Hand-over after the visit to an industrial fire brigade

They need a radio-controlled firefighting robot on rubber tracks that carries a water cannon. Their tank fires and warehouse roofs are places where nobody should hold a branch. A fire engine feeds it through one hose.

What they asked for:
- Flow of 40 L/s with 8 bar at the inlet, thrown at least 45 m.
- Aim by remote: 40 degrees to each side, and from level up to at least 60 degrees. They want full flow at every elevation, level too, for firing through doorways, with the robot holding its place unattended on wet concrete.
- Change from jet to a fog cone of at least 100 degrees, by remote.
- The inlet must take their 80 mm two-claw hose coupling, which has a G3 female thread.
- Haul its own hose on level ground against a pull of 800 N, at 0.5 m/s or more. Climb a 20 degree ramp without the hose.
- Pass an 800 mm doorway with the barrel straight ahead. No longer than 1,200 mm with the coupling on, and no higher than 950 mm at any elevation.
- Mass 140 kg, for their trailer and lifting crew.
- An hour of mixed work, indoors too, so no exhaust. Charging without opening covers.
- Control and live pictures, ahead and behind, from 100 m.
- It stands in its own spray and gets hosed down. One stop button on the machine must take power from every movement.

We expect to sell about 60 a year. It is a mid-priced machine: cost matters, but a breakdown at a fire matters more.

The maker is a small builder of special vehicles. It has machining, sheet-metal and welding shops, and the usual suppliers of castings, mouldings, printed parts, rubber, coatings, electronics and catalogue components.

**Design reasoning**

**What the water does to the machine**

I start with recoil. At 8 bar the water can leave at 40 m/s, so 40 kg/s × 40 m/s gives 1.6 kN, more than the robot's own weight. My mass estimate is 142.6 kg, or 1,399 N.

With the barrel level and its axis 483 mm above the floor, the tipping moment is 1,600 × 0.483 = 773 N m. The centre of mass should lie about 410 mm ahead of the rear ground contact, which gives some 570 N m to resist it. A level jet at full pressure tips the robot, or slides it back where the grip is poor.

At 35 degrees the recoil is 1,311 N backward and 918 N down. About the rear contact that leaves 119 N m, and an 800 N hose pull at 220 mm height adds 176. Together these 295 N m use 52% of the weight's moment. With the hose slack, the tracks need a friction of 1,311 / (1,399 + 918) = 0.57.

Outriggers need firm ground on both sides and stop only the tipping; against sliding, a level jet takes a friction of 1,600 / 1,399 = 1.14. Ballast breaks the mass limit further. I choose a rule instead. The barrel stays at 35 degrees or more, and goes lower only for travel and stowing, while a pressure sensor in the head reads under 0.5 bar. The pump's valve can open faster than the barrel can rise, so raising it on a pressure signal would be too late.

**Waterway and monitor**

DN65 tube has a 66 mm bore, so 40 L/s runs at 11.7 m/s, a velocity head of 0.7 bar. A 52 mm bore would run at 18.8 m/s and 1.8 bar, multiplied again by each bend's loss. The 2 mm wall carries 0.8 × 68 / (2 × 2) = 14 MPa from pressure. Recoil bends the pipe's side loop with 1,600 × 0.188 = 301 N m: 43 MPa in straight tube, but some 145 in a bend, which flattens. Stainless 304 yields at about 200, so I use it with bought weld bends, whose fatigue has yet to be worked out.

The pipe rises through the deck and makes a flat loop to the right, so the tilt axis is only 78 mm above the deck. An upright gooseneck is simpler, but every 100 mm of height adds 131 N m of backward moment at 35 degrees. The loop also brings the barrel back over the pan axis. Without its 28 mm length of straight tube, the recoil would pass 28 mm beside that axis and twist the pan joint with 1,311 × 0.028 = 37 N m, most of what its drive is rated for.

Both swivels share one design: a stainless spindle in two 80 × 100 × 10 angular contact bearings, with two O-rings against the water and a weep hole behind them. Pressure over the 76 mm seal bore gives 3.6 kN, and turning the water adds 0.5. That is 4.1 kN of thrust, or an estimated 4.6 with the recoil, against a static rating of 14. A peelable shim takes out the play.

Each joint turns by a single-start worm and a bronze wheel of 52 pitches, toothed only where the worm runs. At a lead angle of 4.8 degrees the worm should hold itself without a brake. The jet's shaking could still make it creep, so that has to be tested, and the motors need brakes if it does. Pan gets 2 N m × 52 × 0.44 = 46 N m at 24 deg/s. Tilt gets a 4 N m motor, because starting at 31% efficiency it gives 64 N m against an estimated 45 of weight and seal drag. Stop pins set 45 degrees each way for pan and 0 to 70 for tilt.

The nozzle throttles at a 4.6 mm ring gap round a 78 mm baffle. Its area is π × 81 × 4.6 = 1,170 mm², so 40 L/s leaves at 34 m/s. That takes 5.8 bar and leaves 2.2 for bends, straightener and contraction. A sleeve forward over the gap makes a jet. Drawn back 25 mm by a small screw actuator, it frees the water along the baffle's flank, which opens at about 118 degrees.

**Getting drive to a sprocket outside the hull**

Two 150 mm tracks on 550 mm centres make the robot 700 mm wide, or 703 over the screw heads on the gear cases, which leaves 48 mm a side in the doorway. The hull between them is 370 mm wide.

For a long footprint the sprocket axis sits 60 mm behind the hull and 17 mm below its floor, so no motor inside can share it. A chain would reach, but needs tensioning in the mud. I use three equal gears, module 2 with 48 teeth, in a closed case. They lead 192 mm forward and up to a worm gear motor lying beside the water pipe. At the 90 N m peak the tooth load is 90 / 0.048 = 1,875 N, about 130 MPa at the root, or 210 with the notch; C45 takes some 280, even bent both ways as in the idler. The flanks see about 700, over the 550 or so that unhardened C45 stands for long, so I must work out their life or have them hardened.

At 42 N m and an effective radius of 76.4 mm, the two tracks push 1,100 N. The hose needs 800, plus about 150 of rolling resistance. A 20 degree ramp needs 478 + 150. Turning on the spot at a friction of 0.6 needs about 22 N m per sprocket. At 75 rpm the robot drives at 0.60 m/s.

The road wheels sit in pairs on unsprung rocking bogies. Rigid wheels would hang the load on one wheel at each bump, and springs would let the recoil squat the tail. The upper nose wheel slides to tension the belt: 34 mm back for fitting, 8 mm forward for wear. A slack top run slides on acetal strips.

**Hull, water and gas**

The hull is welded S235: a 2 mm tub, 3 mm walls and thicker pads behind the studs and drives. Aluminium would be lighter, but softens beside the welds, just where the track frames pull. The decks and the console are 5052 sheet. A rim welded all round gives each deck and the console an unbroken seat for soft foam, squeezed from 3 to 2 mm. Two one-way valves drain what gets in.

Four 12.8 V 20 Ah lithium iron phosphate blocks weigh 10.4 kg. Lead-acid blocks of the same size cost less and would put weight in the nose against the recoil, but at 22.4 kg they would bring the robot to 154.6 kg. With both tracks at their limit the blocks must give 60 A, so I buy them rated for 70 A over 30 seconds. The charger stops at 56.8 V, as the fuses are good for 58, and the blocks must not be charged in frost. A failing cell can give off gas, so two labyrinth vents of 7 cm² each let air in low and out at the top of the console.

The stop button opens a contactor's coil circuit. All five drives lose power, and the track brakes close. Each track driver is limited to 26 A, behind one 60 A fuse. The monitor's harness hangs in a free loop, so that it flexes gently at any aim.

**Making sixty a year**

That volume doesn't carry casting or moulding tools, so I keep mainly to laser-cut and bent sheet, turned bar and tube, and milled plate. In the plates of the gear cases, the bearing seats are bored in one set-up with the pilots that line up one plate with the other. Wheels are turned acetal. Motors, bearings, tracks, lamps, cameras and radios are bought.

**Assembly and service**

The hull is welded and coated first. Then come the inlet pipe, tail arms, gear motors, gear cases and track frames. The hatch closes before the electronics shelves go in. The monitor goes in after the top deck, followed by control box, batteries, front deck, nozzle and console. The belts are walked on last, with the outer discs off.

A track motor comes out backward through a wing of the hatch, once its shaft is drawn out sideways. The console lifts on one loom with a single plug.

**Check against the brief**

- Flow of 40 L/s at 8 bar, 45 m throw: to be tested.
- Aim: met, 45 degrees each side and 0 to 70.
- Full flow at every elevation: missed. It is 35 to 70 degrees only, and with no valve on board, a hose charged while the barrel is stowed would still push the robot back or tip it. A motor-driven inlet valve must stay shut whenever the barrel is below 35 degrees; it costs weight, length and some of the 2.2 bar. For doorways, would the buyer accept one exception, a level jet with this valve at a fixed part opening, set so that 8 bar at the inlet leaves 4 bar and 28 L/s behind it? Its 800 N needs a friction of 0.58 at 140 kg.
- Holding on wet concrete: to be tested. 0.57 at 140 kg is a lot to ask, and the hose must lie slack. If the tracks slip, the 35 degree limit must rise, with the buyer's consent: 45 degrees needs 0.45.
- Fog of 100 degrees: to be tested; the baffle gives about 118.
- Coupling: met, G3 male thread.
- Hose pull and ramp: met on drive force; grip to be tested, as the pull takes a friction of 0.58. Speed: met, 0.60 m/s.
- Size: met. 703 mm wide, 1,093 long from the towing eyes to the coupling, about 840 high at 70 degrees. The valve may add 107 mm of length at most.
- Mass of 140 kg: missed, at an estimated 142.6. The steel hull is the price. The 2.6 kg too many and the valve's weight are too much for the hull's 25 kg of steel alone, so track frames, gear cases and monitor must get lighter too; tipping is then to be worked out again.
- One hour: to be tested. 500 W on average takes 500 Wh of a nominal 1,024, but whether mixed work stays at 500 W has to be measured.
- No exhaust, charging with covers closed: met.
- Radio and pictures at 100 m: to be tested. The front camera tilts with the barrel, so it looks level only while the hose is dry. With water on it shows nothing ahead, so a fixed camera, the same as the rear one, looks out of the chin under the hull's nose and has the transmitter's third input. It sits square to the sheet and so points 23 degrees down, but its picture is 90 degrees high and reaches 22 above level.
- Spray and hosing down: to be tested.
- Heat of a tank fire: not shown. How near the rubber, acetal and batteries can stand must be calculated, and whether they need a cooling spray.
- Stop button: met by the circuit.
- Cost: not costed; the parts must be priced before release.

The model that follows doesn't have the valve or the lighter structure yet. Both hold up its release, the valve first, since a charged hose could throw the robot back at your crew.

design.py (build123d, millimetres) builds the pieces and their assembly, and ends with product, the parts list, where each made piece names the folder of its shop programs. Its other words: bodies: what moves as one, the first standing still; joins: how the copies of a body hold; joints: a tree, each at 0 in the pose drawn; stops: copies that meet at the end of a range; couples: gears, screws, belts and cables; rolls: how it runs on the floor; cables: drawn only; order: each copy with the way it comes from, and how far; show: about six seconds of the product at work; along: threaded on before the wire is fixed; yearly: how many are made in a year; spec: the ratings, loads, sizes and flows of such a product; drives: what moves each axis; tools: tool points with their payload. Part 1 of 5:

FILE: design.py
"""Tracked fire-fighting robot: a welded hull on two rubber tracks, with a 40 L/s water monitor.

x is forward, y to the robot's left, z up from the floor. Millimetres and degrees.
"""

import math

from build123d import *


# ---- Hull
HULL_Y = 185  # outer face of a side wall
REAR_X, NOSE_X, FLOOR_Z = -380, 460, 105
CHIN_X, NOSE_LOW_Z = 390, 268
WALL_T, TUB_T, COVER_T, HOOD_T = 3, 2, 2, 3
GASKET_T, GASKET_GAP, GASKET_STOP = 3, 2, 12  # soft foam, squeezed by a third (25 kPa) down to spacers round the screws
STEEL_BEND = 3  # inside radius
REAR_SLOPE, WINDOW_Y, GASKET_W = 18, 157, 12  # the rim round the hull's three openings
FRONT_WINDOW, TOP_WINDOW, REAR_WINDOW = (26, 391), (-194, 48), (-158, -18)  # along each face of the rim
DECK_Z, CREASE_X, DECK_SLOPE = 405, 70, 15.5
DECK_REAR_X, LIP = -213, 36
LAP, UPSTAND, LIP_HOLE = (14, 22), 25, 7.5  # the decks' overlap down the slope, and the top deck's rear edge
RIB, RIB_WALL, RIB_AT, RIB_Y = 25, 2, 30, 150  # a square tube under the front deck's upper edge
DECK_SCREW_Y, LIP_SCREW_DROP = 168, 26
TOP_SCREWS_X, TOP_LIP_SCREWS_X = (-196, -3), (-198, 32)
FRONT_SCREWS, FRONT_LIP_SCREWS = (50, 205, 360), (160, 388)  # down the slope
CONSOLE_Z, CONSOLE_KNEE_X, CONSOLE_SLOPE, CONSOLE_RUN = 448, -245, 27, 187
CONSOLE_SCREWS, CHEEK_SCREWS, CHEEK_LAP = ((-250, 374), (-355, 340)), ((-284, 414), (-378, 367)), 26  # a cheek's screws in the hull and in the console
UPSTAND_SCREWS = [(y, DECK_Z + 16) for y in (-176, 0, 176)]
HATCH_Y, HATCH_Z = 72, (150, 318)  # the rear opening, where the inlet pipe goes in
HATCH_WING_Y, HATCH_WING_Z = (58, WINDOW_Y), (118, 277)  # its wings, by which the track motors go in and out
HATCH_RIM = (28, 24, 20, 8)  # the hatch overlaps it beside the middle, beside the wings, above and below
HATCH_SCREWS = [(side * y, z) for y, z in ((44, 130), (168, 130), (168, 208), (168, 286), (86, 328)) for side in (-1, 1)]
BRIDGE_T, WALL_PAD, DRIVE_PAD_T = 8, (80, 64, 5), 5
EYE_Y, EYE_UP = 150, 155  # towing eyes, measured up the chin
TOW_BAR_ABOVE, TOW_BAR_BELOW, TOW_BAR_LEG = 18, 22, 24  # from the eyes
HOOD_Y, HOOD_Z, HOOD_X = 100, 414, (366, 415, 490)
HOOD_FOOT, HOOD_SCREWS, HOOD_SCREW_Y = (352, 396), (360, 376), 114  # down the slope
LAMP = (455, 372)
BEACON, CAGE_R, CAGE_H, CAGE_WIRE, CAGE_RIBS = (-138, 119), 56, 102, 4, 6
CAGE_BASE_T, CAGE_HOOPS, CROWN_R, CAGE_BEND = 4, (30, 57, 84), 32, 14
CAGE_SCREW_R, BEACON_SCREW_R = 58.5, 35
ANTENNA_X, RADIO_Y, VIDEO_Y = -183, 45, 12
STOP_AT, ISOLATOR_AT, METER_AT, SOCKET_AT = (90, 0), (95, 68), (100, 138), (100, -130)  # down the panel, and across
SOCKET_SCREWS, ISOLATOR_SCREWS = 60, 46
BREATHER, HANGING_HOLE = (-203, 355), (-363, 279)  # a vent in the left wall; a screw in each wall closes the hole that it hangs by for coating
REAR_CAMERA, REAR_CAMERA_DEPTH, DRAINS_X = (-140, 314), 18, (-340, 372)
NOSE_CAMERA_UP = 100  # measured up the chin, below the tow bar
VENT_D, AIR_INLET, AIR_OUTLET = 40, (290, 172), (42, -62)  # air for the batteries: in behind the right track, out at the top of the panel

# ---- Inside the hull
BATTERY, BATTERY_X, BATTERY_PAD = (181, 76, 167), 240, (36, 16)  # 12 V 20 Ah block; pads of gasket foam take up its scatter
MAT_T, MAT_GAP, MAT_W, MAT_X = 6, 4, 25, 60  # two foam strips, squeezed by a third
STRAP_Y, STRAP_W, STRAP_SCREW, STRAP_REACH = 76, 40, 106, 118
BOX, BOX_X, BOX_WALL, BOX_LID = (116, 200, 62), 58, 3, 16
BOX_SCREWS, BOX_SOCKETS, BOX_SOCKET_Z, PLUG_END = (100, 184), (-26, 0, 26), 42, 40
BOARD, BOARD_SCREWS, BOARD_Z, BOARD_T, BOARD_PLUG_Y = (90, 156), (80, 146), 11, 1.6, 63
SHELF_X, TRAY_X, SHELF_Y, SHELF_T = (-360, -250), (-248, -130), 152, 5
MODULES = {  # length, width, height, terminals, and x, y, turn of each copy on the shelf or the drivers' tray
    "Motor driver": (116, 80, 42, 4, [(-172, 82, 90), (-172, -82, -90)]),
    "Converter 24 V": (74, 58, 32, 3, [(-305, -88, 180)]),
    "Contactor": (52, 44, 50, 4, [(-305, -34, 0)]),
    "Video transmitter": (56, 36, 22, 3, [(-305, 9, 0)]),
    "Radio receiver": (56, 36, 22, 2, [(-305, 48, 180)]),
    "Converter 12 V": (58, 50, 24, 3, [(-305, 94, 0)]),
    "Blade fuse holder": (28, 18, 20, 2, [(-278, 141, 180), (-332, 141, 0), (-305, -141, 0)]),
    "Console socket": (117, 30, 24, 9, [(-231, 39, 90)]),
    "Console terminals": (78, 28, 28, 6, []),
}
SOCKET_BOSS, PLUG_OUTLET = 3, (26, 36)  # the console socket's boss takes the room of three terminals; its plug's loom leaves sideways
TERMINALS_AT, LOOM_D, LOOM_DEPTH, LOOM_TURN_Y = (35, 104), 12, 20, -146  # under the panel
CLIPS_X, CLIP_Y, CLIP_TAB, CLIP_T = (-88, -12), 140, 12, 1.5  # hold the two main leads on the bridge
MODULE_EAR, MODULE_EAR_T = 6, 3.5

# ---- Track units: (x, z) in side view, y outward from the centre line
TRACK_Y, TRACK_W, BELT_T, TREAD_H = 275, 150, 16, 7
LUG_FOOT, LUG_TIP, LUG_H, LUG_W, LUG_LEAD = 22, 9, 18, 40, (3, 6)  # the lugs drive the track, and guide it between the discs with 2 of play a side
CORD_DEPTH = 4.4
TRACK_PITCH, TRACK_LUGS = 60, 38  # 2280 along the cords, as is the way round the four wheels
SPROCKET_R, NOSE_R, HUMP_R, ROAD_R = 72, 65, 49, 50
ROAD_SINK = 0.6  # the road wheels press into the rubber
SPROCKET, LOW_NOSE, HIGH_NOSE, HUMP = (-440, BELT_T + SPROCKET_R), (324, BELT_T + NOSE_R), (413, 207), (-85, 297)
SPROCKET_TEETH, POCKET_R, POCKET_FLOOR, SPROCKET_Y = 8, 12, 52, (253, 297, 301)
SPINE_Y, SPINE_T, HUB_LOBE, SPINE_NOSE, SPINE_DROP = 266, 6, 29, 36, 14
PLATE_Y, PLATE_T = 317, 5
PLATE_STUDS, NOSE_STUD, STUD_SPIGOT = ((-55, 143), (185, 155)), (300, 242), 14  # the nose stud holds the spine alone
STUDS = (*PLATE_STUDS, NOSE_STUD)
SPACERS = ((6, 157), (6, 126), (110, 195), (110, 213))
PLATE_HOLES, PLATE_HOLE_PITCH, PLATE_HOLE_D = ((186, 85, 12), (141, 100, 6)), 30, 7  # rows: first x, z, count
BOGIES = ((-150, 129), (110, 129))
BOGIE_SPAN, BOGIE_STOP, BOGIE_STOP_HOLE, BOGIE_Y = 65, (-32, 18), 24, 278
BOSS_D, BOSS_BORE, BOSS_L, BUSH_L, BUSH_FLANGE, BOGIE_PLAY = 30, 20, 38, 12, 2, 0.3  # a bogie's pivot
SPACER_D, HUB_D, HUB_END, HUB_HALF, HUB_COLLAR = 14, 40, 37.6, 20, 25
WHEEL_BACK, WHEEL_FACE, WHEEL_FLOOR, ROAD_FACE, ROAD_FLOOR = 22, 68, 61, 39, 31  # from the track's middle
WHEEL_BOSS, WHEEL_WEB, SHIELD_GAP = 32, 9, 0.5
TENSION_X, TENSION_WINDOW = 270, 38
TENSION_TRAVEL = (-34, 8)  # slack, the way is 50 shorter than the track, whose lugs need 48 to pass the sprocket
TENSION_BAR, TENSION_BLOCK, TENSION_SCREWS, TENSION_Y, TENSION_ROD, TENSION_RING, SLIDE_PLAY = (12, 28), 44, 15, 290, 150, 70, 0.3
CASE_ANGLE, CASE_R, CASE_NOSE = 29, 58, 12
WEAR_STRIP, WEAR_AT, WEAR_SCREWS, WEAR_SINK = (140, 20, 6), 130, 90, 1.5  # on the gear case, under the track's top run
GEAR_MODULE, GEAR_TEETH, GEAR_Y, GEAR_W, GEAR_BACKLASH = 2, 48, 321, 18, 0.16
GEAR_STEP = GEAR_MODULE * GEAR_TEETH
CASE_PLATE_T, CASE_BACK_Y, CASE_FACE_Y, CASE_SCREW_R, CASE_ROOM_R = 15, 304, 348, 22, 53
PILLARS, PILLAR_D, PILLAR_PILOT, PILLAR_SINK = ((110, 30), (110, -30), (234, 0)), 20, 3, 8.5
GEARBOX_PCD, GEARBOX_PILOT, PAD_SPIGOT, ARM_BOLTS = 85, (60, 5), 40, ((90, 0), (125, 45))
ANVIL_HOLE, ANVIL_LEDGE = 35, 1.2  # behind the sprocket's inner bearing: an anvil backs its inner ring while the shaft is pressed in
SHAFT_D, SHAFT_END_Y, PAD_T, GEAR_KEY_L = 25, 338.7, 5, 22
MOTOR_BORE, MOTOR_KEY_L, SHAFT_CLIP = 19, 56, (23.9, 1.2)  # the drive shaft's end in its motor, and its two circlips DIN 471
GEARBOX_Y, GEARBOX_W, GEARBOX_TOP, GEARBOX_SCREW = 126, 92, 94, 32

# ---- Waterway: DN65 tube and bends to DIN 11850 and DIN 11852
PIPE_D, BORE, BEND_R = 70, 66, 80
PAN_X, TILT_Z, INLET_Z = -40, 483, 220
ELEVATION = 38
PAN_RANGE, TILT_RANGE = [-45, 45], [-ELEVATION, 70 - ELEVATION]
NOSE_D = 76  # spigots for O-rings 70 x 3
THREAD_D, THREAD_PITCH = 80, 2
G3_D, G3_PITCH = 87.9, 2.309  # ISO 228 G3, for the 80 mm hose coupling
TAIL_LENGTH, NIPPLE_STUB = 135, 25

# ---- Swivels: z runs from the weld toward the spindle's nose, the worm lies at -y
SWIVEL_R, BOLT_R, BOLT_ANGLES = 67, 61, (30, 150, 210, 330)
HOUSING_Z, BEARING_Z, WHEEL_Z, CLIP_Z, SEAL_MOUTH, SEAL_Z, SPINDLE_END = (13, 58), (14, 42), 33, 52, 61.3, (65.5, 71), 75
SPINDLE_D, SPINDLE_SEAT, WHEEL_BORE = 80, 80.02, 80.14  # m6 under the bearings; the keyed wheel slips on
COVER_BORE, WIPER_Z, SHIM_T = 87, 10.3, 0.5
WORM_MODULE, WORM_TEETH, WORM_D, WORM_HALF = 2, 52, 24, 20
WORM_LEAD_ANGLE = math.degrees(math.asin(WORM_MODULE / WORM_D))
WORM_LEAD = math.pi * WORM_MODULE / math.cos(math.radians(WORM_LEAD_ANGLE))
WORM_CENTRES = (WORM_TEETH * WORM_LEAD / math.pi + WORM_D) / 2
WORM_BOX, WORM_BOX_TOP, WORM_BEARINGS, MOTOR_SCREWS, WORM_KEY = 55, 88, (-46, 41), (36, 24), 66
MOTOR_CAN, MOTOR_TOP = (82, -94), 15
WORM_GAPS, NOTCH_FLOOR, NOTCH_W = range(29, 50), 48, 12  # the wheel has teeth where the worm runs, and opposite them a notch for the stop pins
STOP_ANGLES, STOP_D, STOP_TIP, OVERRUN = (90, 70), 8, 50.4, 0.3  # one pin leaves 90 degrees for pan, both leave 70 for tilt
STOP_SEAT = STOP_D - 0.02  # reamed undersize, for a press fit of the m6 pins
MAGNET_ANGLES = (58, -7)  # pan's magnet lies in the notch; tilt's in the rim, where it meets the home switch with the barrel raised
HOME_AT, WEEP_AT, HOLD_R, HOLD_Z = (63, 15), (120, 53.8), 61.5, 34
DECK_FLANGE_D, DECK_FLANGE_T, HARNESS_R, FLANGE_SCREW_R, FLANGE_STOP = 176, 8, 76, 79, 8

# ---- Head, nozzle and camera: along the barrel from the tilt axis
BARREL_Z, HEAD_R, HEAD_FRONT, HEAD_FLANGE, HEAD_END = 108, 54, 68, 72, 160
OUTLET_SCREW_R, OUTLET_T = 46, 14
COLLAR_AT, NOZZLE_AT, SPIDER_AT, SPIDER_L, NOZZLE_END = 128, 158, 202, 24, 330
NOZZLE_D, SLEEVE_D, SLEEVE_AT, SLEEVE_END, SLEEVE_TRAVEL, SLEEVE_SEAL = 96, 128, 236, 355, 25, 312
BAFFLE_AT, BAFFLE_END = 315.5, 358
FLARE_D, FLARE_DEPTH, FLARE_R = 84, 6, 18  # the nozzle's bore flares on a radius, and leads the water to the baffle's rim
GUIDE_AT, GUIDE_FLAT, ACTUATOR_AT, ACTUATOR_FLAT, ACTUATOR_SCREWS, ROD_OUT = 284, 62.5, 198, 46.5, 7, 69
MOUNT_X, MOUNT_BOX, MOUNT_H, MOUNT_SCREWS, MOUNT_T, GROMMET_D, GROMMET_LIP = 12, 70, 76, 52, 4, 7, 1.5
STRIP_X, SENSOR_AT = -11, (15, -10)  # in the junction box
CAMERA_X, CAMERA_W, CAMERA_H, CAMERA_EYE, CAMERA_FOOT, CAMERA_SCREWS = (-38, 182), 92, 74, 42, 6, (128, 20)
CAMERA_LEDS, CAMERA_LED_R, CAMERA_FACE_SCREWS = 12, 17, (66, 30)

# ---- Standard sizes
PITCH = {3: 0.5, 4: 0.7, 5: 0.8, 6: 1, 8: 1.25, 10: 1.5, 12: 1.75}
CLEAR = {3: 3.4, 4: 4.5, 5: 5.5, 6: 6.6, 8: 9, 10: 11, 12: 13}
HEXAGON = {4: (7, 2.8, 3.2), 6: (10, 4, 5.2), 8: (13, 5.3, 6.8), 10: (16, 6.4, 8.4), 12: (18, 7.5, 10.8)}  # across flats, bolt head, nut
CAP_HEAD = {3: 5.5, 4: 7, 5: 8.5, 6: 10, 8: 13}
SOCKET = {3: 2.5, 4: 3, 5: 4, 6: 5, 8: 6, 10: 8}
CLINCH = {4: (5.4, 7.9, 2), 6: (8.7, 11, 4)}  # shank, body, height
KEYWAY = {4: (4, 2.5, 1.8), 6: (6, 3.5, 2.8), 8: (7, 4, 3.3)}  # DIN 6885: height, depth in shaft and in hub
HUB_SEAT, CASE_SEAT, IDLER_SEAT = 31.98, 46.98, 77.98  # N7, for bearings 6002, 6005 and 6812
WORM_SEAT, SWIVEL_SEAT = 32.02, 100  # H7: bearings 6002 and 71816 push in by hand, with 0 to 0.05 of play
AXLE_SEAT, PUSH_SEAT = 15.012, 14.98  # m5, and a push fit
EDGE_BREAK = 0.3  # on cut edges that a hand meets: chamfered, tumbled or brushed, and not drawn
UP = (Align.CENTER, Align.CENTER, Align.MIN)
DOWN = (Align.CENTER, Align.CENTER, Align.MAX)


# ---------------------------------------------------------------- Sketch helpers

def polar(radius, angle, centre=(0, 0)):
    return centre[0] + radius * math.cos(math.radians(angle)), centre[1] + radius * math.sin(math.radians(angle))


def outline(*corners):
    """A face through corners (x, y) or (x, y, size): a positive size rounds the corner, a negative one chamfers it."""
    spots, ends = [Vector(*c[:2]) for c in corners], []
    for k, corner in enumerate(corners):
        here, size = spots[k], corner[2] if len(corner) > 2 else 0
        back, on = (spots[k - 1] - here).normalized(), (spots[(k + 1) % len(spots)] - here).normalized()
        half = math.radians(back.get_angle(on)) / 2
        reach = size / math.tan(half) if size > 0 else -size
        crown = here + (back + on).normalized() * (size / math.sin(half) - size) if size > 0 else None
        ends.append((here + back * reach, crown, here + on * reach))
    edges = []
    for (start, crown, end), following in zip(ends, ends[1:] + ends[:1]):
        if (end - start).length > 1e-6:
            edges.append(Edge.make_three_point_arc(start, crown, end) if crown is not None else Edge.make_line(start, end))
        if (following[0] - end).length > 1e-6:
            edges.append(Edge.make_line(end, following[0]))
    face = Face(Wire(edges))
    return face if face.normal_at().Z > 0 else -face


def half_section(*corners):
    """The half section of a turned piece, through corners (diameter, z) or (diameter, z, size)."""
    return Plane.XZ * outline(*[(c[0] / 2, *c[1:]) for c in corners])


def bent_strip(points, thickness, radius):
    """The edge view of bent sheet that lies to the left of a line of points."""
    spots = [Vector(*p) for p in points]
    ways = [(b - a).normalized() for a, b in zip(spots, spots[1:])]
    near, far = [], []
    for spot, before, after in zip(spots, ways[:1] + ways, ways + ways[-1:]):
        left, turn = Vector(0, 0, 1).cross(before + after).normalized(), before.cross(after).Z
        other = spot + left * (thickness / left.dot(Vector(0, 0, 1).cross(before)))
        radii = (0, 0) if abs(turn) < 1e-9 else (radius + thickness, radius) if turn > 0 else (radius, radius + thickness)
        near.append((spot.X, spot.Y, radii[0]))
        far.append((other.X, other.Y, radii[1]))
    return outline(*near, *far[::-1])


def tangents(circles):
    """For a band round circles (centre, radius), listed anticlockwise: the angle at which it leaves each."""
    return [math.degrees(math.atan2(b[1] - a[1], b[0] - a[0]) + math.asin((r - s) / math.dist(a, b))) - 90
            for (a, r), (b, s) in zip(circles, circles[1:] + circles[:1])]


def band(circles, grow=0):
    """The face inside a band round circles."""
    leaves, edges = tangents(circles), []
    for k, (centre, radius) in enumerate(circles):
        wrap, (after, next_radius) = (leaves[k] - leaves[k - 1]) % 360, circles[(k + 1) % len(circles)]
        edges.append(Edge.make_three_point_arc(*[polar(radius + grow, leaves[k] - wrap * part, centre) for part in (1, 0.5, 0)]))
        edges.append(Edge.make_line(polar(radius + grow, leaves[k], centre), polar(next_radius + grow, leaves[k], after)))
    return Face(Wire(edges))


def involute(module, count, helix, backlash):
    """For a wheel of 20 degrees: its pitch radius, and a function that gives half a tooth's angle at a radius."""
    pitch = module * count / 2 / math.cos(math.radians(helix))
    pressure = math.atan(math.tan(math.radians(20)) / math.cos(math.radians(helix)))

    def half(radius):
        angle = math.acos(pitch * math.cos(pressure) / radius)
        return math.degrees(math.pi / 2 / count - backlash / 2 / pitch + math.tan(pressure) - pressure - math.tan(angle) + angle)

    return pitch, half


def teeth(module, count):
    """A spur wheel, with a tooth on +x."""
    pitch, half = involute(module, count, 0, GEAR_BACKLASH)
    root, tip, foot = pitch - 1.25 * module, pitch + module, pitch - module
    edges, step, toe = [], 360 / count, half(foot) + math.degrees(0.25 * module / root)
    for k in range(count):
        for side in (-1, 1):
            edges.append(Edge.make_line(polar(root, k * step + side * toe), polar(foot, k * step + side * half(foot))))
            edges.append(Edge.make_three_point_arc(*[polar(r, k * step + side * half(r)) for r in (foot, pitch, tip)]))
        edges.append(Edge.make_three_point_arc(*[polar(tip, k * step + side * half(tip)) for side in (-1, 0, 1)]))
        edges.append(Edge.make_three_point_arc(*[polar(root, k * step + a) for a in (toe, step / 2, step - toe)]))
    face = Face(Wire(edges))
    return face if face.normal_at().Z > 0 else -face


def tapped(d, depth):
    """What a blind tapped hole takes away under z = 0: the thread, the core hole and the drill's point."""
    core, floor = round(d - PITCH[d] + 0.01, 1), depth + 2 * PITCH[d]
    return Solid.revolve(half_section((0, 0), (d, 0), (d, -depth), (core, -depth), (core, -floor), (0, -floor - 0.3 * core)), 360, Axis.Z)


def keyseat(d, width, length, z):
    """What the keyway of a shaft along z takes away on its +x side."""
    slot = band([((width / 2 - length / 2, 0), width / 2), ((length / 2 - width / 2, 0), width / 2)])
    return Solid.extrude(key_plane(d, width, z) * slot, (width, 0, 0))


def key_plane(d, width, z):
    return Plane((d / 2 - KEYWAY[width][1], 0, z), x_dir=(0, 0, 1), z_dir=(1, 0, 0))


def keyway(d, width):
    """The keyway of a hub, on its +x side."""
    out = d / 2 + KEYWAY[width][2]
    return outline((0, -width / 2), (out, -width / 2), (out, width / 2), (0, width / 2))


def facing(origin, way, x_way=None):
    return Plane(origin, x_dir=x_way, z_dir=way).location


# ---------------------------------------------------------------- Frames and places that follow from the sizes

def side_view(y):
    """Sketch x and y are the robot's x and z; an extrusion runs from y toward the robot's right."""
    return Plane.XZ.offset(-y)


SLOPE = Plane((CREASE_X, 0, DECK_Z), x_dir=Vector(1, 0, 0).rotate(Axis.Y, DECK_SLOPE), z_dir=Vector(0, 0, 1).rotate(Axis.Y, DECK_SLOPE))
PANEL = Plane((CONSOLE_KNEE_X, 0, CONSOLE_Z), x_dir=Vector(1, 0, 0).rotate(Axis.Y, -CONSOLE_SLOPE), z_dir=Vector(0, 0, 1).rotate(Axis.Y, -CONSOLE_SLOPE))
CHIN_WAY = Vector(NOSE_X - CHIN_X, 0, NOSE_LOW_Z - FLOOR_Z).normalized()
CHIN = Plane((CHIN_X, 0, FLOOR_Z), x_dir=(0, 1, 0), z_dir=Vector(0, 1, 0).cross(CHIN_WAY))


def on_slope(down, above):
    spot = SLOPE.from_local_coords((down, 0, above))
    return spot.X, spot.Z


def slope_at(x, above):
    return x, DECK_Z - (x - CREASE_X) * math.tan(math.radians(DECK_SLOPE)) + above / math.cos(math.radians(DECK_SLOPE))


def on_panel(at, above=0):
    return PANEL.location * Pos(-at[0], at[1], above)


INNER_Y, INNER_FLOOR, LIP_Y = HULL_Y - WALL_T, FLOOR_Z + TUB_T, HULL_Y + GASKET_GAP + COVER_T
RIM_Z, RIM_DROP = DECK_Z - COVER_T - GASKET_GAP, -2 * COVER_T - GASKET_GAP
RIM_TOP, RIM_FRONT = Plane.XY.offset(RIM_Z), SLOPE.offset(RIM_DROP)
RIM_REAR = Plane((DECK_REAR_X, 0, RIM_Z), x_dir=Vector(1, 0, 0).rotate(Axis.Y, -REAR_SLOPE), z_dir=Vector(0, 0, 1).rotate(Axis.Y, -REAR_SLOPE))
RIM_LINE = [slope_at(NOSE_X, RIM_DROP), (CREASE_X + (slope_at(CREASE_X, RIM_DROP)[1] - RIM_Z) / math.tan(math.radians(DECK_SLOPE)), RIM_Z), (DECK_REAR_X, RIM_Z),
            (REAR_X, RIM_Z - (DECK_REAR_X - REAR_X) * math.tan(math.radians(REAR_SLOPE)))]
NOSE_TOP_Z, REAR_TOP_Z = [z - WALL_T * math.cos(math.radians(slope)) for (_, z), slope in ((RIM_LINE[0], DECK_SLOPE), (RIM_LINE[-1], REAR_SLOPE))]
HATCH_FACE, UPSTAND_X = GASKET_GAP + WALL_T, DECK_REAR_X + GASKET_GAP + COVER_T
TOP_LIP_SCREWS = [(x, DECK_Z - LIP_SCREW_DROP) for x in TOP_LIP_SCREWS_X]
SLOPE_LIP_SCREWS = [on_slope(down, -LIP_SCREW_DROP) for down in FRONT_LIP_SCREWS]
WALL_NUTS = [*TOP_LIP_SCREWS, *SLOPE_LIP_SCREWS, *CONSOLE_SCREWS, HANGING_HOLE]
CONSOLE_TIP = polar(CONSOLE_RUN, 180 + CONSOLE_SLOPE, (CONSOLE_KNEE_X, CONSOLE_Z))
CONSOLE_HEEL = (REAR_X - 10, 334)
CONSOLE_TOP = [(DECK_REAR_X, CONSOLE_Z), (CONSOLE_KNEE_X, CONSOLE_Z), CONSOLE_TIP]
DRIVE = polar(2 * GEAR_STEP, CASE_ANGLE, SPROCKET)
GEARBOX_BOLTS = [45 + 90 * k for k in range(4)]
DRIVE_HOLES = [(DRIVE, PAD_SPIGOT + 1), *[(polar(GEARBOX_PCD / 2, CASE_ANGLE + a, DRIVE), CLEAR[8]) for a in GEARBOX_BOLTS],
               *[(polar(across, CASE_ANGLE + 90, polar(along, CASE_ANGLE, SPROCKET)), CLEAR[10]) for along, across in ARM_BOLTS]]
ARM_HOLES = [*ARM_BOLTS, (ARM_BOLTS[1][0], -ARM_BOLTS[1][1])]  # the third serves on the robot's other side
CASE_SHAPE = [((0, 0), CASE_R), ((2 * GEAR_STEP + CASE_NOSE, 0), CASE_R)]
CASE_SCREWS = [polar(CASE_SCREW_R, 120 * k) for k in range(3)]
CASE_COVER_Y = CASE_BACK_Y + CASE_PLATE_T
BELT_WHEELS = [(SPROCKET, SPROCKET_R), (LOW_NOSE, NOSE_R), (HIGH_NOSE, NOSE_R), (HUMP, HUMP_R)]
ROAD_WHEELS = [(side * BOGIE_SPAN, BELT_T - ROAD_SINK + ROAD_R - BOGIES[0][1]) for side in (-1, 1)]
BOGIE_STOPS = [(x + BOGIE_STOP[0], z + BOGIE_STOP[1]) for x, z in BOGIES]
BOGIE_SWING = 2 * math.degrees(math.asin((BOGIE_STOP_HOLE - SPACER_D) / 4 / math.hypot(*BOGIE_STOP)))
SPACER_L = PLATE_Y - SPINE_Y - SPINE_T
SHELF_Z = DRIVE[1] + GEARBOX_TOP
SHELF_SCREWS, TRAY_SCREWS = [[(DRIVE[0] + a * GEARBOX_SCREW, b * GEARBOX_Y) for b in (-1, 1)] for a in (-1, 1)]
STRAP_INSIDE, STRAP_TOP = BATTERY[0] / 2 + GASKET_GAP, MAT_GAP + BATTERY[2]
STRAP_SCREWS = [(BATTERY_X + a * STRAP_SCREW, b * STRAP_Y) for a in (-1, 1) for b in (-1, 1)]
SWIVEL_BOLTS, HOLD_SCREWS = [polar(BOLT_R, a) for a in BOLT_ANGLES], [(-HOLD_R, 0), (HOLD_R, 0)]
CLIP_SCREWS = [(x - PAN_X, side * (CLIP_Y - CLIP_TAB)) for x in CLIPS_X for side in (-1, 1)]  # on the bridge
FLANGE_SCREWS = [polar(FLANGE_SCREW_R, 60 * k) for k in range(1, 6)]  # the harness's gland takes the sixth place
WEAR_HOLES = [facing((WEAR_AT + k * WEAR_SCREWS / 2, edge * CASE_R, CASE_PLATE_T / 2), (0, edge, 0)) for k in (-1, 1) for edge in (-1, 1)]  # both edges, for either side
OUTLET_SCREWS = [polar(OUTLET_SCREW_R, 30 + 60 * k) for k in range(6)]
MOUNT_TOP = HEAD_R + MOUNT_H

TOOTH_STEP = 360 / WORM_TEETH

TILT_X, PAN_WELD_Z = PAN_X + 2 * BEND_R, TILT_Z - BEND_R
AIM, ABOVE_AIM = Vector(1, 0, 0).rotate(Axis.Y, -ELEVATION), Vector(0, 0, 1).rotate(Axis.Y, -ELEVATION)
PAN = facing((PAN_X, 0, PAN_WELD_Z), (0, 0, -1), (1, 0, 0))
RISER = BARREL_Z - BEND_R  # brings the barrel onto the pan axis, so that the jet's recoil doesn't turn it
TILT = facing((TILT_X, -BARREL_Z, TILT_Z), (0, 1, 0), AIM)
BARREL = facing((TILT_X, 0, TILT_Z), AIM, (0, -1, 0))
MOUNT = facing((TILT_X, 0, TILT_Z), ABOVE_AIM, AIM)
WORM = facing((0, -WORM_CENTRES, WHEEL_Z), (1, 0, 0), (0, 1, 0))  # in a swivel
BRIDGE_Z = PAN_WELD_Z - HOUSING_Z[1] - BRIDGE_T


def grid(across, along):
    return [(a * across / 2, b * along / 2) for a in (-1, 1) for b in (-1, 1)]


def module_screws(span):
    """Those on the plate that spans this much of x."""
    return [polar(length / 2 + MODULE_EAR, turn + end, (x, y)) for length, *_, spots in MODULES.values() for x, y, turn in spots if span[0] < x < span[1] for end in (0, 180)]


def terminal_studs():
    """On the console's panel: down it, and across."""
    return [(TERMINALS_AT[0], TERMINALS_AT[1] + k * (MODULES["Console terminals"][0] / 2 + MODULE_EAR)) for k in (-1, 1)]


def belt_stations():
    """Where the belt's lugs lie: (x, z) on its inner face and the outward angle; the first is in a pocket of the sprocket."""
    leaves, runs = tangents(BELT_WHEELS), []
    for k, (centre, radius) in enumerate(BELT_WHEELS):
        wrap, (after, next_radius) = (leaves[k] - leaves[k - 1]) % 360, BELT_WHEELS[(k + 1) % len(BELT_WHEELS)]
        runs.append((math.radians(wrap) * (radius + CORD_DEPTH), centre, radius, leaves[k - 1], wrap))
        runs.append((math.dist(polar(radius, leaves[k], centre), polar(next_radius, leaves[k], after)), centre, radius, leaves[k], 0))
    first, stations = math.radians((180 + CASE_ANGLE - leaves[-1]) % 360) * (SPROCKET_R + CORD_DEPTH), []
    for k in range(TRACK_LUGS):
        left = (first + k * TRACK_PITCH) % (TRACK_LUGS * TRACK_PITCH)
        for run, centre, radius, angle, wrap in runs:
            if left < run:
                angle += wrap * left / run
                stations.append((polar(0 if wrap else left, angle + 90, polar(radius, angle, centre)), angle))
                break
            left -= run
    return stations


# ---------------------------------------------------------------- Hull

def both_halves(*half):
    return outline(*[(y, z, 8) for y, z in half], *[(-y, z, 8) for y, z in half[::-1]])


def hatch_opening():
    (inner, outer), (low, high) = HATCH_WING_Y, HATCH_WING_Z
    return both_halves((inner, HATCH_Z[0]), (inner, low), (outer, low), (outer, high), (HATCH_Y, high), (HATCH_Y, HATCH_Z[1]))


def hatch_outline():
    middle, wing, above, below = HATCH_RIM
    outer, (low, high) = HATCH_WING_Y[1] + wing, HATCH_WING_Z
    return both_halves((outer, low - below), (outer, high + above), (HATCH_Y + middle, high + above), (HATCH_Y + middle, HATCH_Z[1] + above))


def window(span, longer=0, wider=0):
    """An opening in a face of the rim."""
    start, end, half = span[0] - longer, span[1] + longer, WINDOW_Y + wider
    return outline((start, -half, 8), (end, -half, 8), (end, half, 8), (start, half, 8))


def deck_screws(along):
    return [(x, side * DECK_SCREW_Y) for x in along for side in (-1, 1)]


def make_tub():
    edge = [(REAR_X, REAR_TOP_Z), (REAR_X, FLOOR_Z), (CHIN_X, FLOOR_Z), (NOSE_X, NOSE_LOW_Z), (NOSE_X, NOSE_TOP_Z)]
    rear = Plane.YZ.offset(REAR_X)
    with BuildPart() as tub:
        extrude(side_view(0) * bent_strip(edge, TUB_T, STEEL_BEND), amount=INNER_Y, both=True)
        with BuildSketch(rear):  # hatch, its nuts and the rear camera
            add(hatch_opening())
            with Locations(*HATCH_SCREWS):
                Circle(CLINCH[6][0] / 2)
            with Locations(REAR_CAMERA):
                Circle(11.2)
        extrude(amount=TUB_T, mode=Mode.SUBTRACT)
        with BuildSketch(Plane.XY.offset(FLOOR_Z)):  # battery straps, control box and drains
            with Locations(*STRAP_SCREWS):
                Circle(CLEAR[6] / 2)
            with Locations(*[(BOX_X + x, y) for x, y in grid(*BOX_SCREWS)]):
                Circle(CLEAR[5] / 2)
            with Locations(*[(x, 0) for x in DRAINS_X]):
                Circle(6)
        extrude(amount=TUB_T, mode=Mode.SUBTRACT)
        with BuildSketch(CHIN):
            with Locations((0, NOSE_CAMERA_UP)):
                Circle(11.2)
            with Locations((-EYE_Y, EYE_UP), (EYE_Y, EYE_UP)):
                Circle(CLEAR[12] / 2)
        extrude(amount=-TUB_T, mode=Mode.SUBTRACT)
    return tub.part


def side_wall(side):
    corner = STEEL_BEND + TUB_T
    with BuildPart() as wall:
        with BuildSketch(side_view(HULL_Y if side > 0 else -INNER_Y)):
            add(outline((REAR_X, FLOOR_Z, corner), (CHIN_X, FLOOR_Z, corner), (NOSE_X, NOSE_LOW_Z, corner), *RIM_LINE))
            with Locations(*STUDS):
                Circle(CLEAR[10] / 2, mode=Mode.SUBTRACT)
            for at, d in DRIVE_HOLES:
                with Locations(at):
                    Circle(d / 2, mode=Mode.SUBTRACT)
            with Locations(*WALL_NUTS):
                Circle(CLINCH[6][0] / 2, mode=Mode.SUBTRACT)
            with Locations(BREATHER if side > 0 else AIR_INLET):
                Circle(6.1 if side > 0 else VENT_D / 2 + 0.25, mode=Mode.SUBTRACT)
        extrude(amount=WALL_T)
    return wall.part


def make_left_wall():
    return side_wall(1)


def make_right_wall():
    return side_wall(-1)


def make_rim():  # welded all round, it gives each cover an unbroken seat
    with BuildPart() as rim:
        extrude(side_view(0) * bent_strip(RIM_LINE, WALL_T, STEEL_BEND), amount=INNER_Y, both=True)
        for face, span, screws in ((RIM_FRONT, FRONT_WINDOW, FRONT_SCREWS), (RIM_TOP, TOP_WINDOW, TOP_SCREWS_X), (RIM_REAR, REAR_WINDOW, ())):
            with BuildSketch(face):
                add(window(span))
                if screws:
                    with Locations(*deck_screws(screws)):
                        Circle(CLINCH[6][0] / 2)
            extrude(amount=-WALL_T, mode=Mode.SUBTRACT)
    return rim.part


def make_bridge():  # carries the pan swivel
    half = [(-75, 80, 10), (-60, 104, 10), (-60, INNER_Y), (40, INNER_Y), (40, 56, 8), (70, 44, 8)]
    with BuildPart() as bridge:
        with BuildSketch():
            add(outline(*half, *[(x, -y, *r) for x, y, *r in half[::-1]]))
            Circle(48.3, mode=Mode.SUBTRACT)
            with Locations(*SWIVEL_BOLTS):
                Circle(CLEAR[6] / 2, mode=Mode.SUBTRACT)
            with Locations(*HOLD_SCREWS):
                Circle(CLEAR[4] / 2, mode=Mode.SUBTRACT)
            with Locations(*CLIP_SCREWS):
                Circle(2, mode=Mode.SUBTRACT)  # M4
        extrude(amount=BRIDGE_T)
    return bridge.part


def make_wall_pad():  # spreads a frame stud's moment over the wall
    length, width, thickness = WALL_PAD
    with BuildPart() as pad:
        with BuildSketch():
            RectangleRounded(length, width, 10)
            Circle(CLEAR[12] / 2, mode=Mode.SUBTRACT)
        extrude(amount=thickness)
    return pad.part


def make_drive_pad():  # doubles the wall behind a tail arm, and ties it to the floor and the rear wall
    rear, front, top = REAR_X + TUB_T, DRIVE[0] + 66, DRIVE[1] + 62
    with BuildPart() as pad:
        with BuildSketch():
            add(outline((rear, INNER_FLOOR, -5), (front, INNER_FLOOR), (front, top, 50), (DRIVE[0] - 40, top, 40), (rear, DRIVE[1] + 24)))
            for at, d in DRIVE_HOLES:
                with Locations(at):
                    Circle(d / 2, mode=Mode.SUBTRACT)
        extrude(amount=DRIVE_PAD_T)
    return pad.part


def make_tow_bar():  # an angle behind the chin that takes the towing eyes' pull to both walls
    edge = [(-TOW_BAR_ABOVE, 0), (TOW_BAR_BELOW, 0), (TOW_BAR_BELOW, TOW_BAR_LEG)]
    with BuildPart() as bar:
        extrude(Plane.YZ * bent_strip(edge, WALL_T, STEEL_BEND), amount=INNER_Y, both=True)
        with Locations((-EYE_Y, 0), (EYE_Y, 0)):
            Cylinder(CLEAR[12] / 2, WALL_T, align=UP, mode=Mode.SUBTRACT)
    return bar.part


def make_hatch():
    with BuildPart() as hatch:
        with BuildSketch():
            add(hatch_outline())
            with Locations((0, INLET_Z)):
                Circle(THREAD_D / 2 + 2.5, mode=Mode.SUBTRACT)  # room for the welded pipe's scatter
            with Locations(*HATCH_SCREWS):
                Circle(CLEAR[6] / 2, mode=Mode.SUBTRACT)
        extrude(amount=WALL_T)
    return hatch.part


def deck_lip(side):
    """The edge view of a deck's turned-down side, under z = 0. It stands off the wall, on a foam pad at each screw."""
    points = [(side * LIP_Y, -LIP), (side * LIP_Y, 0), (side * (HULL_Y - 10), 0)]
    return Plane.YZ * bent_strip(points[::side], COVER_T, COVER_T)


def make_front_deck():
    nose = slope_at(NOSE_X + GASKET_GAP + COVER_T, -COVER_T)
    top = SLOPE.offset(-COVER_T)
    with BuildPart() as deck:
        extrude(side_view(0) * bent_strip([(nose[0], nose[1] - 24), nose, on_slope(LAP[0], -COVER_T)], COVER_T, COVER_T), amount=HULL_Y, both=True)
        for side in (-1, 1):
            extrude(top.location * Pos(LAP[0], 0, 0) * deck_lip(side), amount=403 - LAP[0])
        with BuildSketch(top):
            with Locations(*deck_screws(FRONT_SCREWS)):
                Circle(CLEAR[6] / 2)
            with Locations(*[(down, side * HOOD_SCREW_Y) for down in HOOD_SCREWS for side in (-1, 1)]):
                Circle(CLINCH[6][0] / 2)
            with Locations((HOOD_FOOT[0] - 20, 0)):  # the lamp's gland
                Circle(6.1)
        extrude(amount=-COVER_T, mode=Mode.SUBTRACT)
        with BuildSketch(side_view(0)):
            with Locations(SLOPE_LIP_SCREWS[0]):
                Circle(LIP_HOLE / 2)
            add(band([(SLOPE_LIP_SCREWS[1], LIP_HOLE / 2), (on_slope(FRONT_LIP_SCREWS[1], -LIP - 4), LIP_HOLE / 2)]))  # behind the track a bolt is only slackened
        extrude(amount=LIP_Y, both=True, mode=Mode.SUBTRACT)
    return deck.part


def make_deck_rib():  # stitch-welded under the front deck's upper edge, which it holds down on the gasket from screw to screw
    with BuildPart() as rib:
        with BuildSketch():
            RectangleRounded(RIB, RIB, 2 * RIB_WALL)
            RectangleRounded(RIB - 2 * RIB_WALL, RIB - 2 * RIB_WALL, RIB_WALL, mode=Mode.SUBTRACT)
        extrude(amount=RIB_Y, both=True)
    return rib.part


def swivel_opening():  # under the deck flange, with a notch for the harness and its plug
    with BuildSketch() as opening:
        Circle(SWIVEL_R + 3)
        with Locations((HARNESS_R - 10, 0)):
            RectangleRounded(32, 24, 6)
    return opening.sketch


def make_top_deck():
    edge = [on_slope(LAP[1], 0), (CREASE_X, DECK_Z), (UPSTAND_X, DECK_Z), (UPSTAND_X, DECK_Z + UPSTAND)]
    with BuildPart() as deck:
        extrude(side_view(0) * bent_strip(edge, COVER_T, COVER_T), amount=HULL_Y, both=True)
        for side in (-1, 1):
            extrude(Pos(UPSTAND_X + 3, 0, DECK_Z) * deck_lip(side), amount=CREASE_X - UPSTAND_X - 7)
        with BuildSketch(Plane.XY.offset(DECK_Z)):
            add(Pos(PAN_X, 0) * swivel_opening())
            with Locations(*[(PAN_X + x, y) for x, y in FLANGE_SCREWS]):
                Circle(CLINCH[4][0] / 2)
            with Locations(*deck_screws(TOP_SCREWS_X)):
                Circle(CLEAR[6] / 2)
            with Locations((ANTENNA_X, RADIO_Y), (ANTENNA_X, VIDEO_Y)):
                Circle(6.1)
            with Locations(BEACON):
                Circle(5)
                with PolarLocations(BEACON_SCREW_R, 3):
                    Circle(CLEAR[4] / 2)
                with PolarLocations(CAGE_SCREW_R, 3, 30):
                    Circle(CLEAR[4] / 2)
        extrude(amount=-COVER_T, mode=Mode.SUBTRACT)
        with BuildSketch(side_view(0)):
            with Locations(*TOP_LIP_SCREWS):
                Circle(LIP_HOLE / 2)
        extrude(amount=LIP_Y, both=True, mode=Mode.SUBTRACT)
        with BuildSketch(Plane.YZ.offset(UPSTAND_X)):
            with Locations(*UPSTAND_SCREWS):
                Circle(LIP_HOLE / 2)
        extrude(amount=-COVER_T, mode=Mode.SUBTRACT)
    return deck.part


def gasket(outside, opening, screws=(), hole=GASKET_STOP + 0.5):
    """A closed frame of self-adhesive foam."""
    with BuildPart() as frame:
        with BuildSketch():
            add(outside)
            add(opening, mode=Mode.SUBTRACT)
            if screws:
                with Locations(*screws):
                    Circle(hole / 2, mode=Mode.SUBTRACT)
        extrude(amount=GASKET_T)
    return frame.part


def round_face(d):
    return Face(Wire.make_circle(d / 2))


def make_front_gasket():
    return gasket(window(FRONT_WINDOW, GASKET_W, 2 * GASKET_W), window(FRONT_WINDOW), deck_screws(FRONT_SCREWS))


def make_top_gasket():
    return gasket(window(TOP_WINDOW, GASKET_W, 2 * GASKET_W), window(TOP_WINDOW), deck_screws(TOP_SCREWS_X))


def make_console_gasket():
    return gasket(window(REAR_WINDOW, GASKET_W, GASKET_W), window(REAR_WINDOW))


def make_hatch_gasket():
    return gasket(hatch_outline(), hatch_opening(), HATCH_SCREWS)


def make_beacon_gasket():
    return gasket(round_face(90), round_face(50), [polar(BEACON_SCREW_R, 120 * k) for k in range(3)], CLEAR[4])


def make_lip_pad():
    return gasket(round_face(16), round_face(CLEAR[6]))


def make_flange_gasket():
    return gasket(round_face(DECK_FLANGE_D), swivel_opening(), FLANGE_SCREWS, FLANGE_STOP + 0.5)


def make_console():
    edge = [(DECK_REAR_X, RIM_Z + 1), *CONSOLE_TOP, CONSOLE_HEEL]
    with BuildPart() as console:
        extrude(side_view(0) * bent_strip(edge, COVER_T, COVER_T), amount=HULL_Y, both=True)
        with BuildSketch(PANEL):
            with Locations((-STOP_AT[0], STOP_AT[1]), (-METER_AT[0], METER_AT[1])):
                Circle(11.15)  # IEC 60947-5-1 panel hole
            with Locations((-ISOLATOR_AT[0], ISOLATOR_AT[1])):
                Circle(17)
                with GridLocations(ISOLATOR_SCREWS, 0, 2, 1):
                    Circle(CLEAR[4] / 2)
            with Locations((-SOCKET_AT[0], SOCKET_AT[1])):
                Circle(23)
                with Locations(*grid(SOCKET_SCREWS, SOCKET_SCREWS)):
                    Circle(CLINCH[4][0] / 2)
            with Locations((-AIR_OUTLET[0], AIR_OUTLET[1])):
                Circle(VENT_D / 2 + 0.25)
            with Locations(*[(-down, y) for down, y in terminal_studs()]):  # flush clinch studs
                Circle(2)
        extrude(amount=-COVER_T, mode=Mode.SUBTRACT)
        with BuildSketch(Plane.YZ.offset(DECK_REAR_X)):
            with Locations(*UPSTAND_SCREWS):
                Circle(CLINCH[6][0] / 2)
        extrude(amount=-COVER_T, mode=Mode.SUBTRACT)
    return console.part


def console_section(*foot):
    return outline(*[(*corner, 2 * COVER_T) for corner in CONSOLE_TOP], *foot)


CONSOLE_SOLE = RIM_REAR.offset(GASKET_GAP)


def make_console_frame():  # the console's sole and both its ends, welded into it all round
    bend = 2 * COVER_T
    inside = side_view(0) * offset(console_section(CONSOLE_HEEL, (DECK_REAR_X, CONSOLE_HEEL[1])), -COVER_T, kind=Kind.INTERSECTION)
    sole = CONSOLE_SOLE.to_local_coords((inside & CONSOLE_SOLE * Edge.make_line((-250, 0), (20, 0))).edge()).bounding_box()
    channel = bent_strip([(-HULL_Y, bend + 1), (-HULL_Y, 0), (HULL_Y, 0), (HULL_Y, bend + 1)], COVER_T, COVER_T)
    with BuildPart() as frame:
        for y in (-HULL_Y, HULL_Y - COVER_T):
            extrude(Pos(0, y, 0) * inside, amount=COVER_T, dir=(0, 1, 0))
        split(bisect_by=CONSOLE_SOLE.offset(bend))
        extrude(CONSOLE_SOLE.location * Pos(sole.min.X, 0) * (Plane.YZ * channel), amount=sole.size.X)
        extrude(CONSOLE_SOLE * window(REAR_WINDOW), amount=COVER_T, mode=Mode.SUBTRACT)
        with BuildSketch(side_view(0)):
            with Locations(*CHEEK_SCREWS):
                Circle(CLINCH[6][0] / 2)
        extrude(amount=HULL_Y, both=True, mode=Mode.SUBTRACT)
    return frame.part


def make_console_cheek():  # straps the console down on its gasket
    with BuildPart() as cheek:
        with BuildSketch():
            add(console_section(CONSOLE_HEEL, *[(x, z - CHEEK_LAP, 4) for x, z in RIM_LINE[:1:-1]]))
            with Locations(*CONSOLE_SCREWS, *CHEEK_SCREWS):
                Circle(CLEAR[6] / 2, mode=Mode.SUBTRACT)
        extrude(amount=COVER_T)
    return cheek.part


def make_lamp_hood():
    rear, knee, front = HOOD_X
    bend, inner = 2 * HOOD_T, HOOD_Y - HOOD_T
    with BuildPart() as hood:
        extrude(Plane.YZ.offset(knee + 2) * bent_strip([(HOOD_Y, HOOD_Z - 8), (HOOD_Y, HOOD_Z), (0, HOOD_Z)], HOOD_T, HOOD_T), amount=front - knee - 2)
        extrude(side_view(inner - HOOD_T) * bent_strip([(knee + 6, HOOD_Z), (knee, HOOD_Z), (rear + 2, HOOD_Z - 27)], HOOD_T, HOOD_T), amount=inner - HOOD_T)
        with BuildSketch(side_view(HOOD_Y)):
            add(outline((front, HOOD_Z - bend), (knee, HOOD_Z - bend), (rear, HOOD_Z - 32, 6), (*on_slope(HOOD_FOOT[0], 22), 8), on_slope(HOOD_FOOT[0], bend - COVER_T),
                        on_slope(HOOD_FOOT[1], bend - COVER_T), (*on_slope(HOOD_FOOT[1], 18), 8), (front - 14, HOOD_Z - 78, 8), (front, HOOD_Z - 14)))
            with Locations(LAMP):
                Circle(CLEAR[6] / 2, mode=Mode.SUBTRACT)
        extrude(amount=HOOD_T)
        foot = bent_strip([(inner, 8), (inner, 0), (HOOD_SCREW_Y + 10, 0)], HOOD_T, HOOD_T)
        extrude(SLOPE.location * Pos(HOOD_FOOT[0], 0, -COVER_T) * (Plane.YZ * foot), amount=HOOD_FOOT[1] - HOOD_FOOT[0])
        with BuildSketch(SLOPE.offset(HOOD_T - COVER_T)):
            with Locations(*[(down, HOOD_SCREW_Y) for down in HOOD_SCREWS]):
                Circle(CLEAR[6] / 2)
        extrude(amount=-HOOD_T, mode=Mode.SUBTRACT)
        mirror(about=Plane.XZ)
    return hood.part


def make_cage_base():
    with BuildPart() as base:
        with BuildSketch():
            Circle(CAGE_R + 8)
            Circle(CAGE_R - 3.5, mode=Mode.SUBTRACT)
            with PolarLocations(CAGE_SCREW_R, 3, 30):
                Circle(2, mode=Mode.SUBTRACT)  # M4
        extrude(amount=CAGE_BASE_T)
    return base.part


def make_cage_rib():
    with BuildPart() as rib:
        with BuildLine(Plane.XZ):
            FilletPolyline((CAGE_R, 0), (CAGE_R, CAGE_H), (CROWN_R - CAGE_WIRE, CAGE_H), radius=CAGE_BEND)
        with BuildSketch():
            with Locations((CAGE_R, 0)):
                Circle(CAGE_WIRE / 2)
        sweep()
    return rib.part


def make_cage_hoop():
    with BuildPart() as hoop:
        Torus(CAGE_R + CAGE_WIRE, CAGE_WIRE / 2)
    return hoop.part

def make_cage_crown():
    with BuildPart() as crown:
        Torus(CROWN_R, CAGE_WIRE / 2)
    return crown.part


def make_battery_tray():
    inside = 2 * BATTERY[1] + GASKET_GAP + COVER_T
    with BuildPart() as tray:
        extrude(Plane.YZ * bent_strip([(-inside, 30), (-inside, 0), (inside, 0), (inside, 30)], COVER_T, COVER_T), amount=STRAP_REACH, both=True)
        with Locations(*grid(2 * STRAP_SCREW, 2 * STRAP_Y)):
            Hole(CLEAR[6] / 2)
    return tray.part


def make_battery_mat():
    with BuildPart() as mat:
        with BuildSketch():
            RectangleRounded(MAT_W, 4 * BATTERY[1] - 4, 5)
        extrude(amount=MAT_T)
    return mat.part


def make_battery_pad():
    with BuildPart() as pad:
        with BuildSketch():
            RectangleRounded(*BATTERY_PAD, 3)
        extrude(amount=GASKET_T)
    return pad.part


def make_battery_strap():
    half = [(STRAP_INSIDE, STRAP_TOP), (STRAP_INSIDE, 0), (STRAP_REACH, 0)]
    with BuildPart() as strap:
        extrude(Plane.XZ * bent_strip([(-x, z) for x, z in half[::-1]] + half, COVER_T, COVER_T), amount=STRAP_W / 2, both=True)
        with GridLocations(2 * STRAP_SCREW, 0, 2, 1):
            Hole(CLINCH[6][0] / 2)
    return strap.part


def module_plate(span, screws):
    with BuildPart() as plate:
        with BuildSketch():
            with Locations((sum(span) / 2, 0)):
                RectangleRounded(span[1] - span[0], 2 * SHELF_Y, 4)
            with Locations(*screws):
                Circle(CLEAR[6] / 2, mode=Mode.SUBTRACT)
            with Locations(*module_screws(span)):
                Circle(2, mode=Mode.SUBTRACT)  # M4
        extrude(amount=SHELF_T)
    return plate.part


def make_shelf():  # lifts out by the console's opening
    return module_plate(SHELF_X, SHELF_SCREWS)


def make_driver_tray():  # slides back from under the top deck and follows it
    return module_plate(TRAY_X, TRAY_SCREWS)


def make_control_board():
    with BuildPart() as board:
        with BuildSketch():
            Rectangle(*BOARD)
            with Locations(*grid(*BOARD_SCREWS)):
                Circle(1.6, mode=Mode.SUBTRACT)
        extrude(amount=BOARD_T)
    return board.part


# ---------------------------------------------------------------- Track units

def make_track():
    stations = [facing((*spot, 0), (*polar(1, angle), 0), (*polar(1, angle + 90), 0)) for spot, angle in belt_stations()]
    edge = [(-14, -TRACK_W), (-14, -30), (-2, -20), (-2, 20), (-14, 30), (-14, TRACK_W)]
    groove = extrude(Pos(0, 0, BELT_T - TREAD_H) * outline(*edge, *[(x + 17, y) for x, y in edge[::-1]]), amount=2 * TREAD_H)
    foot, tip, half, (narrower, lead) = LUG_FOOT / 2, LUG_TIP / 2, LUG_W / 2, LUG_LEAD
    with BuildPart() as lug:
        extrude(Plane.XZ * outline((foot, 1), (-foot, 1), (-tip, -LUG_H, 4), (tip, -LUG_H, 4)), amount=half, both=True)
        for side in (-1, 1):  # lead-ins for the discs
            extrude(Plane.YZ * outline((side * half, lead - LUG_H), (side * half, -LUG_H), (side * (half - narrower), -LUG_H)), amount=foot, both=True, mode=Mode.SUBTRACT)
    with BuildPart() as track:
        extrude(band(BELT_WHEELS, BELT_T) - band(BELT_WHEELS), amount=TRACK_W / 2, both=True)
        with Locations(*stations):
            add(groove, mode=Mode.SUBTRACT)
            add(lug.part)
    return track.part


NOSE_GAP = ((LOW_NOSE[0] + HIGH_NOSE[0]) / 2, (LOW_NOSE[1] + HIGH_NOSE[1]) / 2)
PLATE_OPEN_HOLES = [(x - k * PLATE_HOLE_PITCH, z) for x, z, count in PLATE_HOLES for k in range(count)]


def make_side_plate():
    shape = outline((-290, 74), (300, 66), NOSE_GAP, (400, 241), (-85, 312), (-260, 243), (-290, 200))
    with BuildPart() as plate:
        with BuildSketch():
            add(shape)
            with Locations(LOW_NOSE, HIGH_NOSE):
                Circle(NOSE_R + 14, mode=Mode.SUBTRACT)
            with Locations(NOSE_GAP):
                Circle(34, mode=Mode.SUBTRACT)
            with Locations(HUMP):
                Circle(HUMP_R + 7, mode=Mode.SUBTRACT)
            add(Pos(*SPROCKET) * Rot(0, 0, CASE_ANGLE) * band(CASE_SHAPE, 10), mode=Mode.SUBTRACT)
            with Locations(*PLATE_STUDS):
                Circle(CLEAR[10] / 2, mode=Mode.SUBTRACT)
            with Locations((TENSION_X, HIGH_NOSE[1])):  # for a spanner on the tensioner's nuts
                Circle(TENSION_WINDOW / 2, mode=Mode.SUBTRACT)
            with Locations(*SPACERS, *BOGIES, BOGIE_STOPS[1]):
                Circle(CLEAR[6] / 2, mode=Mode.SUBTRACT)
            with Locations(*PLATE_OPEN_HOLES):
                Circle(PLATE_HOLE_D / 2, mode=Mode.SUBTRACT)
        extrude(amount=PLATE_T)
    return plate.part


def make_spine():  # between the wheels its edges stay 11 from the track's lugs
    with BuildPart() as spine:
        with BuildSketch():
            add(band([(BOGIES[0], 17), ((240, BOGIES[0][1]), 17), (HIGH_NOSE, SPINE_NOSE), ((HUMP[0], HUMP[1] - SPINE_DROP), 32), (BOGIE_STOPS[0], 17)]))
            add(band([(LOW_NOSE, SPINE_NOSE), (HIGH_NOSE, SPINE_NOSE), ((240, BOGIES[0][1]), 17)]))
            with Locations(HUMP):
                Circle(HUB_LOBE)
            with Locations(LOW_NOSE, HUMP):
                Circle(HUB_D / 2 + 0.15, mode=Mode.SUBTRACT)
            add(band([((HIGH_NOSE[0] + end, HIGH_NOSE[1]), HUB_D / 2 + 0.15) for end in TENSION_TRAVEL]), mode=Mode.SUBTRACT)
            with Locations(*STUDS):
                Circle(STUD_SPIGOT / 2 + 0.2, mode=Mode.SUBTRACT)
            with Locations(*BOGIES):
                Circle(CLEAR[8] / 2, mode=Mode.SUBTRACT)
            with Locations(*SPACERS, *BOGIE_STOPS, *[(TENSION_X, HIGH_NOSE[1] + k * TENSION_SCREWS) for k in (-1, 1)]):
                Circle(CLEAR[6] / 2, mode=Mode.SUBTRACT)
            add(outline((-135, 178, 12), (80, 185, 12), (80, 262, 12), (-75, 255, 12)), mode=Mode.SUBTRACT)
            add(outline((140, 190, 10), (240, 190, 10), (240, 240, 10), (140, 256, 10)), mode=Mode.SUBTRACT)
        extrude(amount=SPINE_T)
    return spine.part


def make_bogie_arm():  # an arch, into which the track's lugs can rise over a bump
    with BuildPart() as arm:
        with BuildSketch() as shape:
            add(band([(ROAD_WHEELS[0], HUB_LOBE), ((0, 0), 26), (BOGIE_STOP, 20)]))
            add(band([(ROAD_WHEELS[1], HUB_LOBE), ((0, 0), 26)]))
            fillet(shape.vertices().filter_by(lambda v: abs(v.X) < 1 and v.Y < 0), 25)
            with Locations(*ROAD_WHEELS):
                Circle(HUB_D / 2 + 0.15, mode=Mode.SUBTRACT)
            Circle(BOSS_D / 2 + 0.1, mode=Mode.SUBTRACT)
            with Locations(BOGIE_STOP):
                Circle(BOGIE_STOP_HOLE / 2, mode=Mode.SUBTRACT)
        extrude(amount=SPINE_T)
    return arm.part


BOSS_Y = SPINE_Y + SPINE_T + BOGIE_PLAY / 2 + BUSH_FLANGE


def boss_section(bore):
    collar, lead = BOGIE_Y + SPINE_T - BOSS_Y, (bore - BOSS_BORE - 1) / 2
    return half_section((bore, 0, lead), (BOSS_D, 0, -0.5), (BOSS_D, collar), (BOSS_D + 4, collar), (BOSS_D + 4, collar + 5), (BOSS_D, collar + 5), (BOSS_D, BOSS_L, -0.5),
                        (bore, BOSS_L, lead))


def make_bogie_boss():  # its collar is welded to the arm, and it is then reamed
    with BuildPart() as boss:
        revolve(boss_section(BOSS_BORE), Axis.Z)
    return boss.part


def make_bogie_bush():  # its bore closes by 0.05 when it is pressed in; the room between the two holds grease
    with BuildPart() as bush:
        revolve(half_section((16, -BUSH_FLANGE, -0.4), (28, -BUSH_FLANGE, -0.4), (28, 0), (BOSS_BORE + 0.07, 0), (BOSS_BORE + 0.07, BUSH_L, -0.5), (16, BUSH_L, -0.4)), Axis.Z)
    return bush.part


def make_bogie_pin():
    shoulder = BOSS_L + 2 * BUSH_FLANGE + BOGIE_PLAY
    with BuildPart() as pin:
        revolve(half_section((0, 0), (15.88, 0, -0.6), (15.88, shoulder), (24, shoulder, -0.4), (24, SPACER_L, -0.6), (0, SPACER_L)), Axis.Z)
        add(Rot(180, 0, 0) * tapped(8, 15), mode=Mode.SUBTRACT)
        add(Pos(0, 0, SPACER_L) * tapped(6, 13), mode=Mode.SUBTRACT)
    return pin.part


def make_plate_spacer():
    with BuildPart() as spacer:
        revolve(half_section((0, 0), (SPACER_D, 0, -0.5), (SPACER_D, SPACER_L, -0.5), (0, SPACER_L)), Axis.Z)
        with Locations(Rot(180, 0, 0), Pos(0, 0, SPACER_L)):
            add(tapped(6, 13), mode=Mode.SUBTRACT)
    return spacer.part


def make_frame_stud():  # the spine hangs on its spigot
    shoulder = SPINE_Y - HULL_Y
    end = shoulder + SPINE_T - 0.5
    with BuildPart() as stud:
        revolve(half_section((0, 0), (56, 0, -0.5), (56, 7, -1), (30, 7, 4), (30, shoulder, -0.8), (STUD_SPIGOT, shoulder), (STUD_SPIGOT, end, -0.8), (0, end)), Axis.Z)
        add([Rot(180, 0, 0) * tapped(10, 24), Pos(0, 0, end) * tapped(10, 30)], mode=Mode.SUBTRACT)
    return stud.part


def make_frame_sleeve():
    with BuildPart() as sleeve:
        revolve(half_section((CLEAR[10], 0), (24, 0, -0.6), (24, SPACER_L, -0.6), (CLEAR[10], SPACER_L)), Axis.Z)
    return sleeve.part
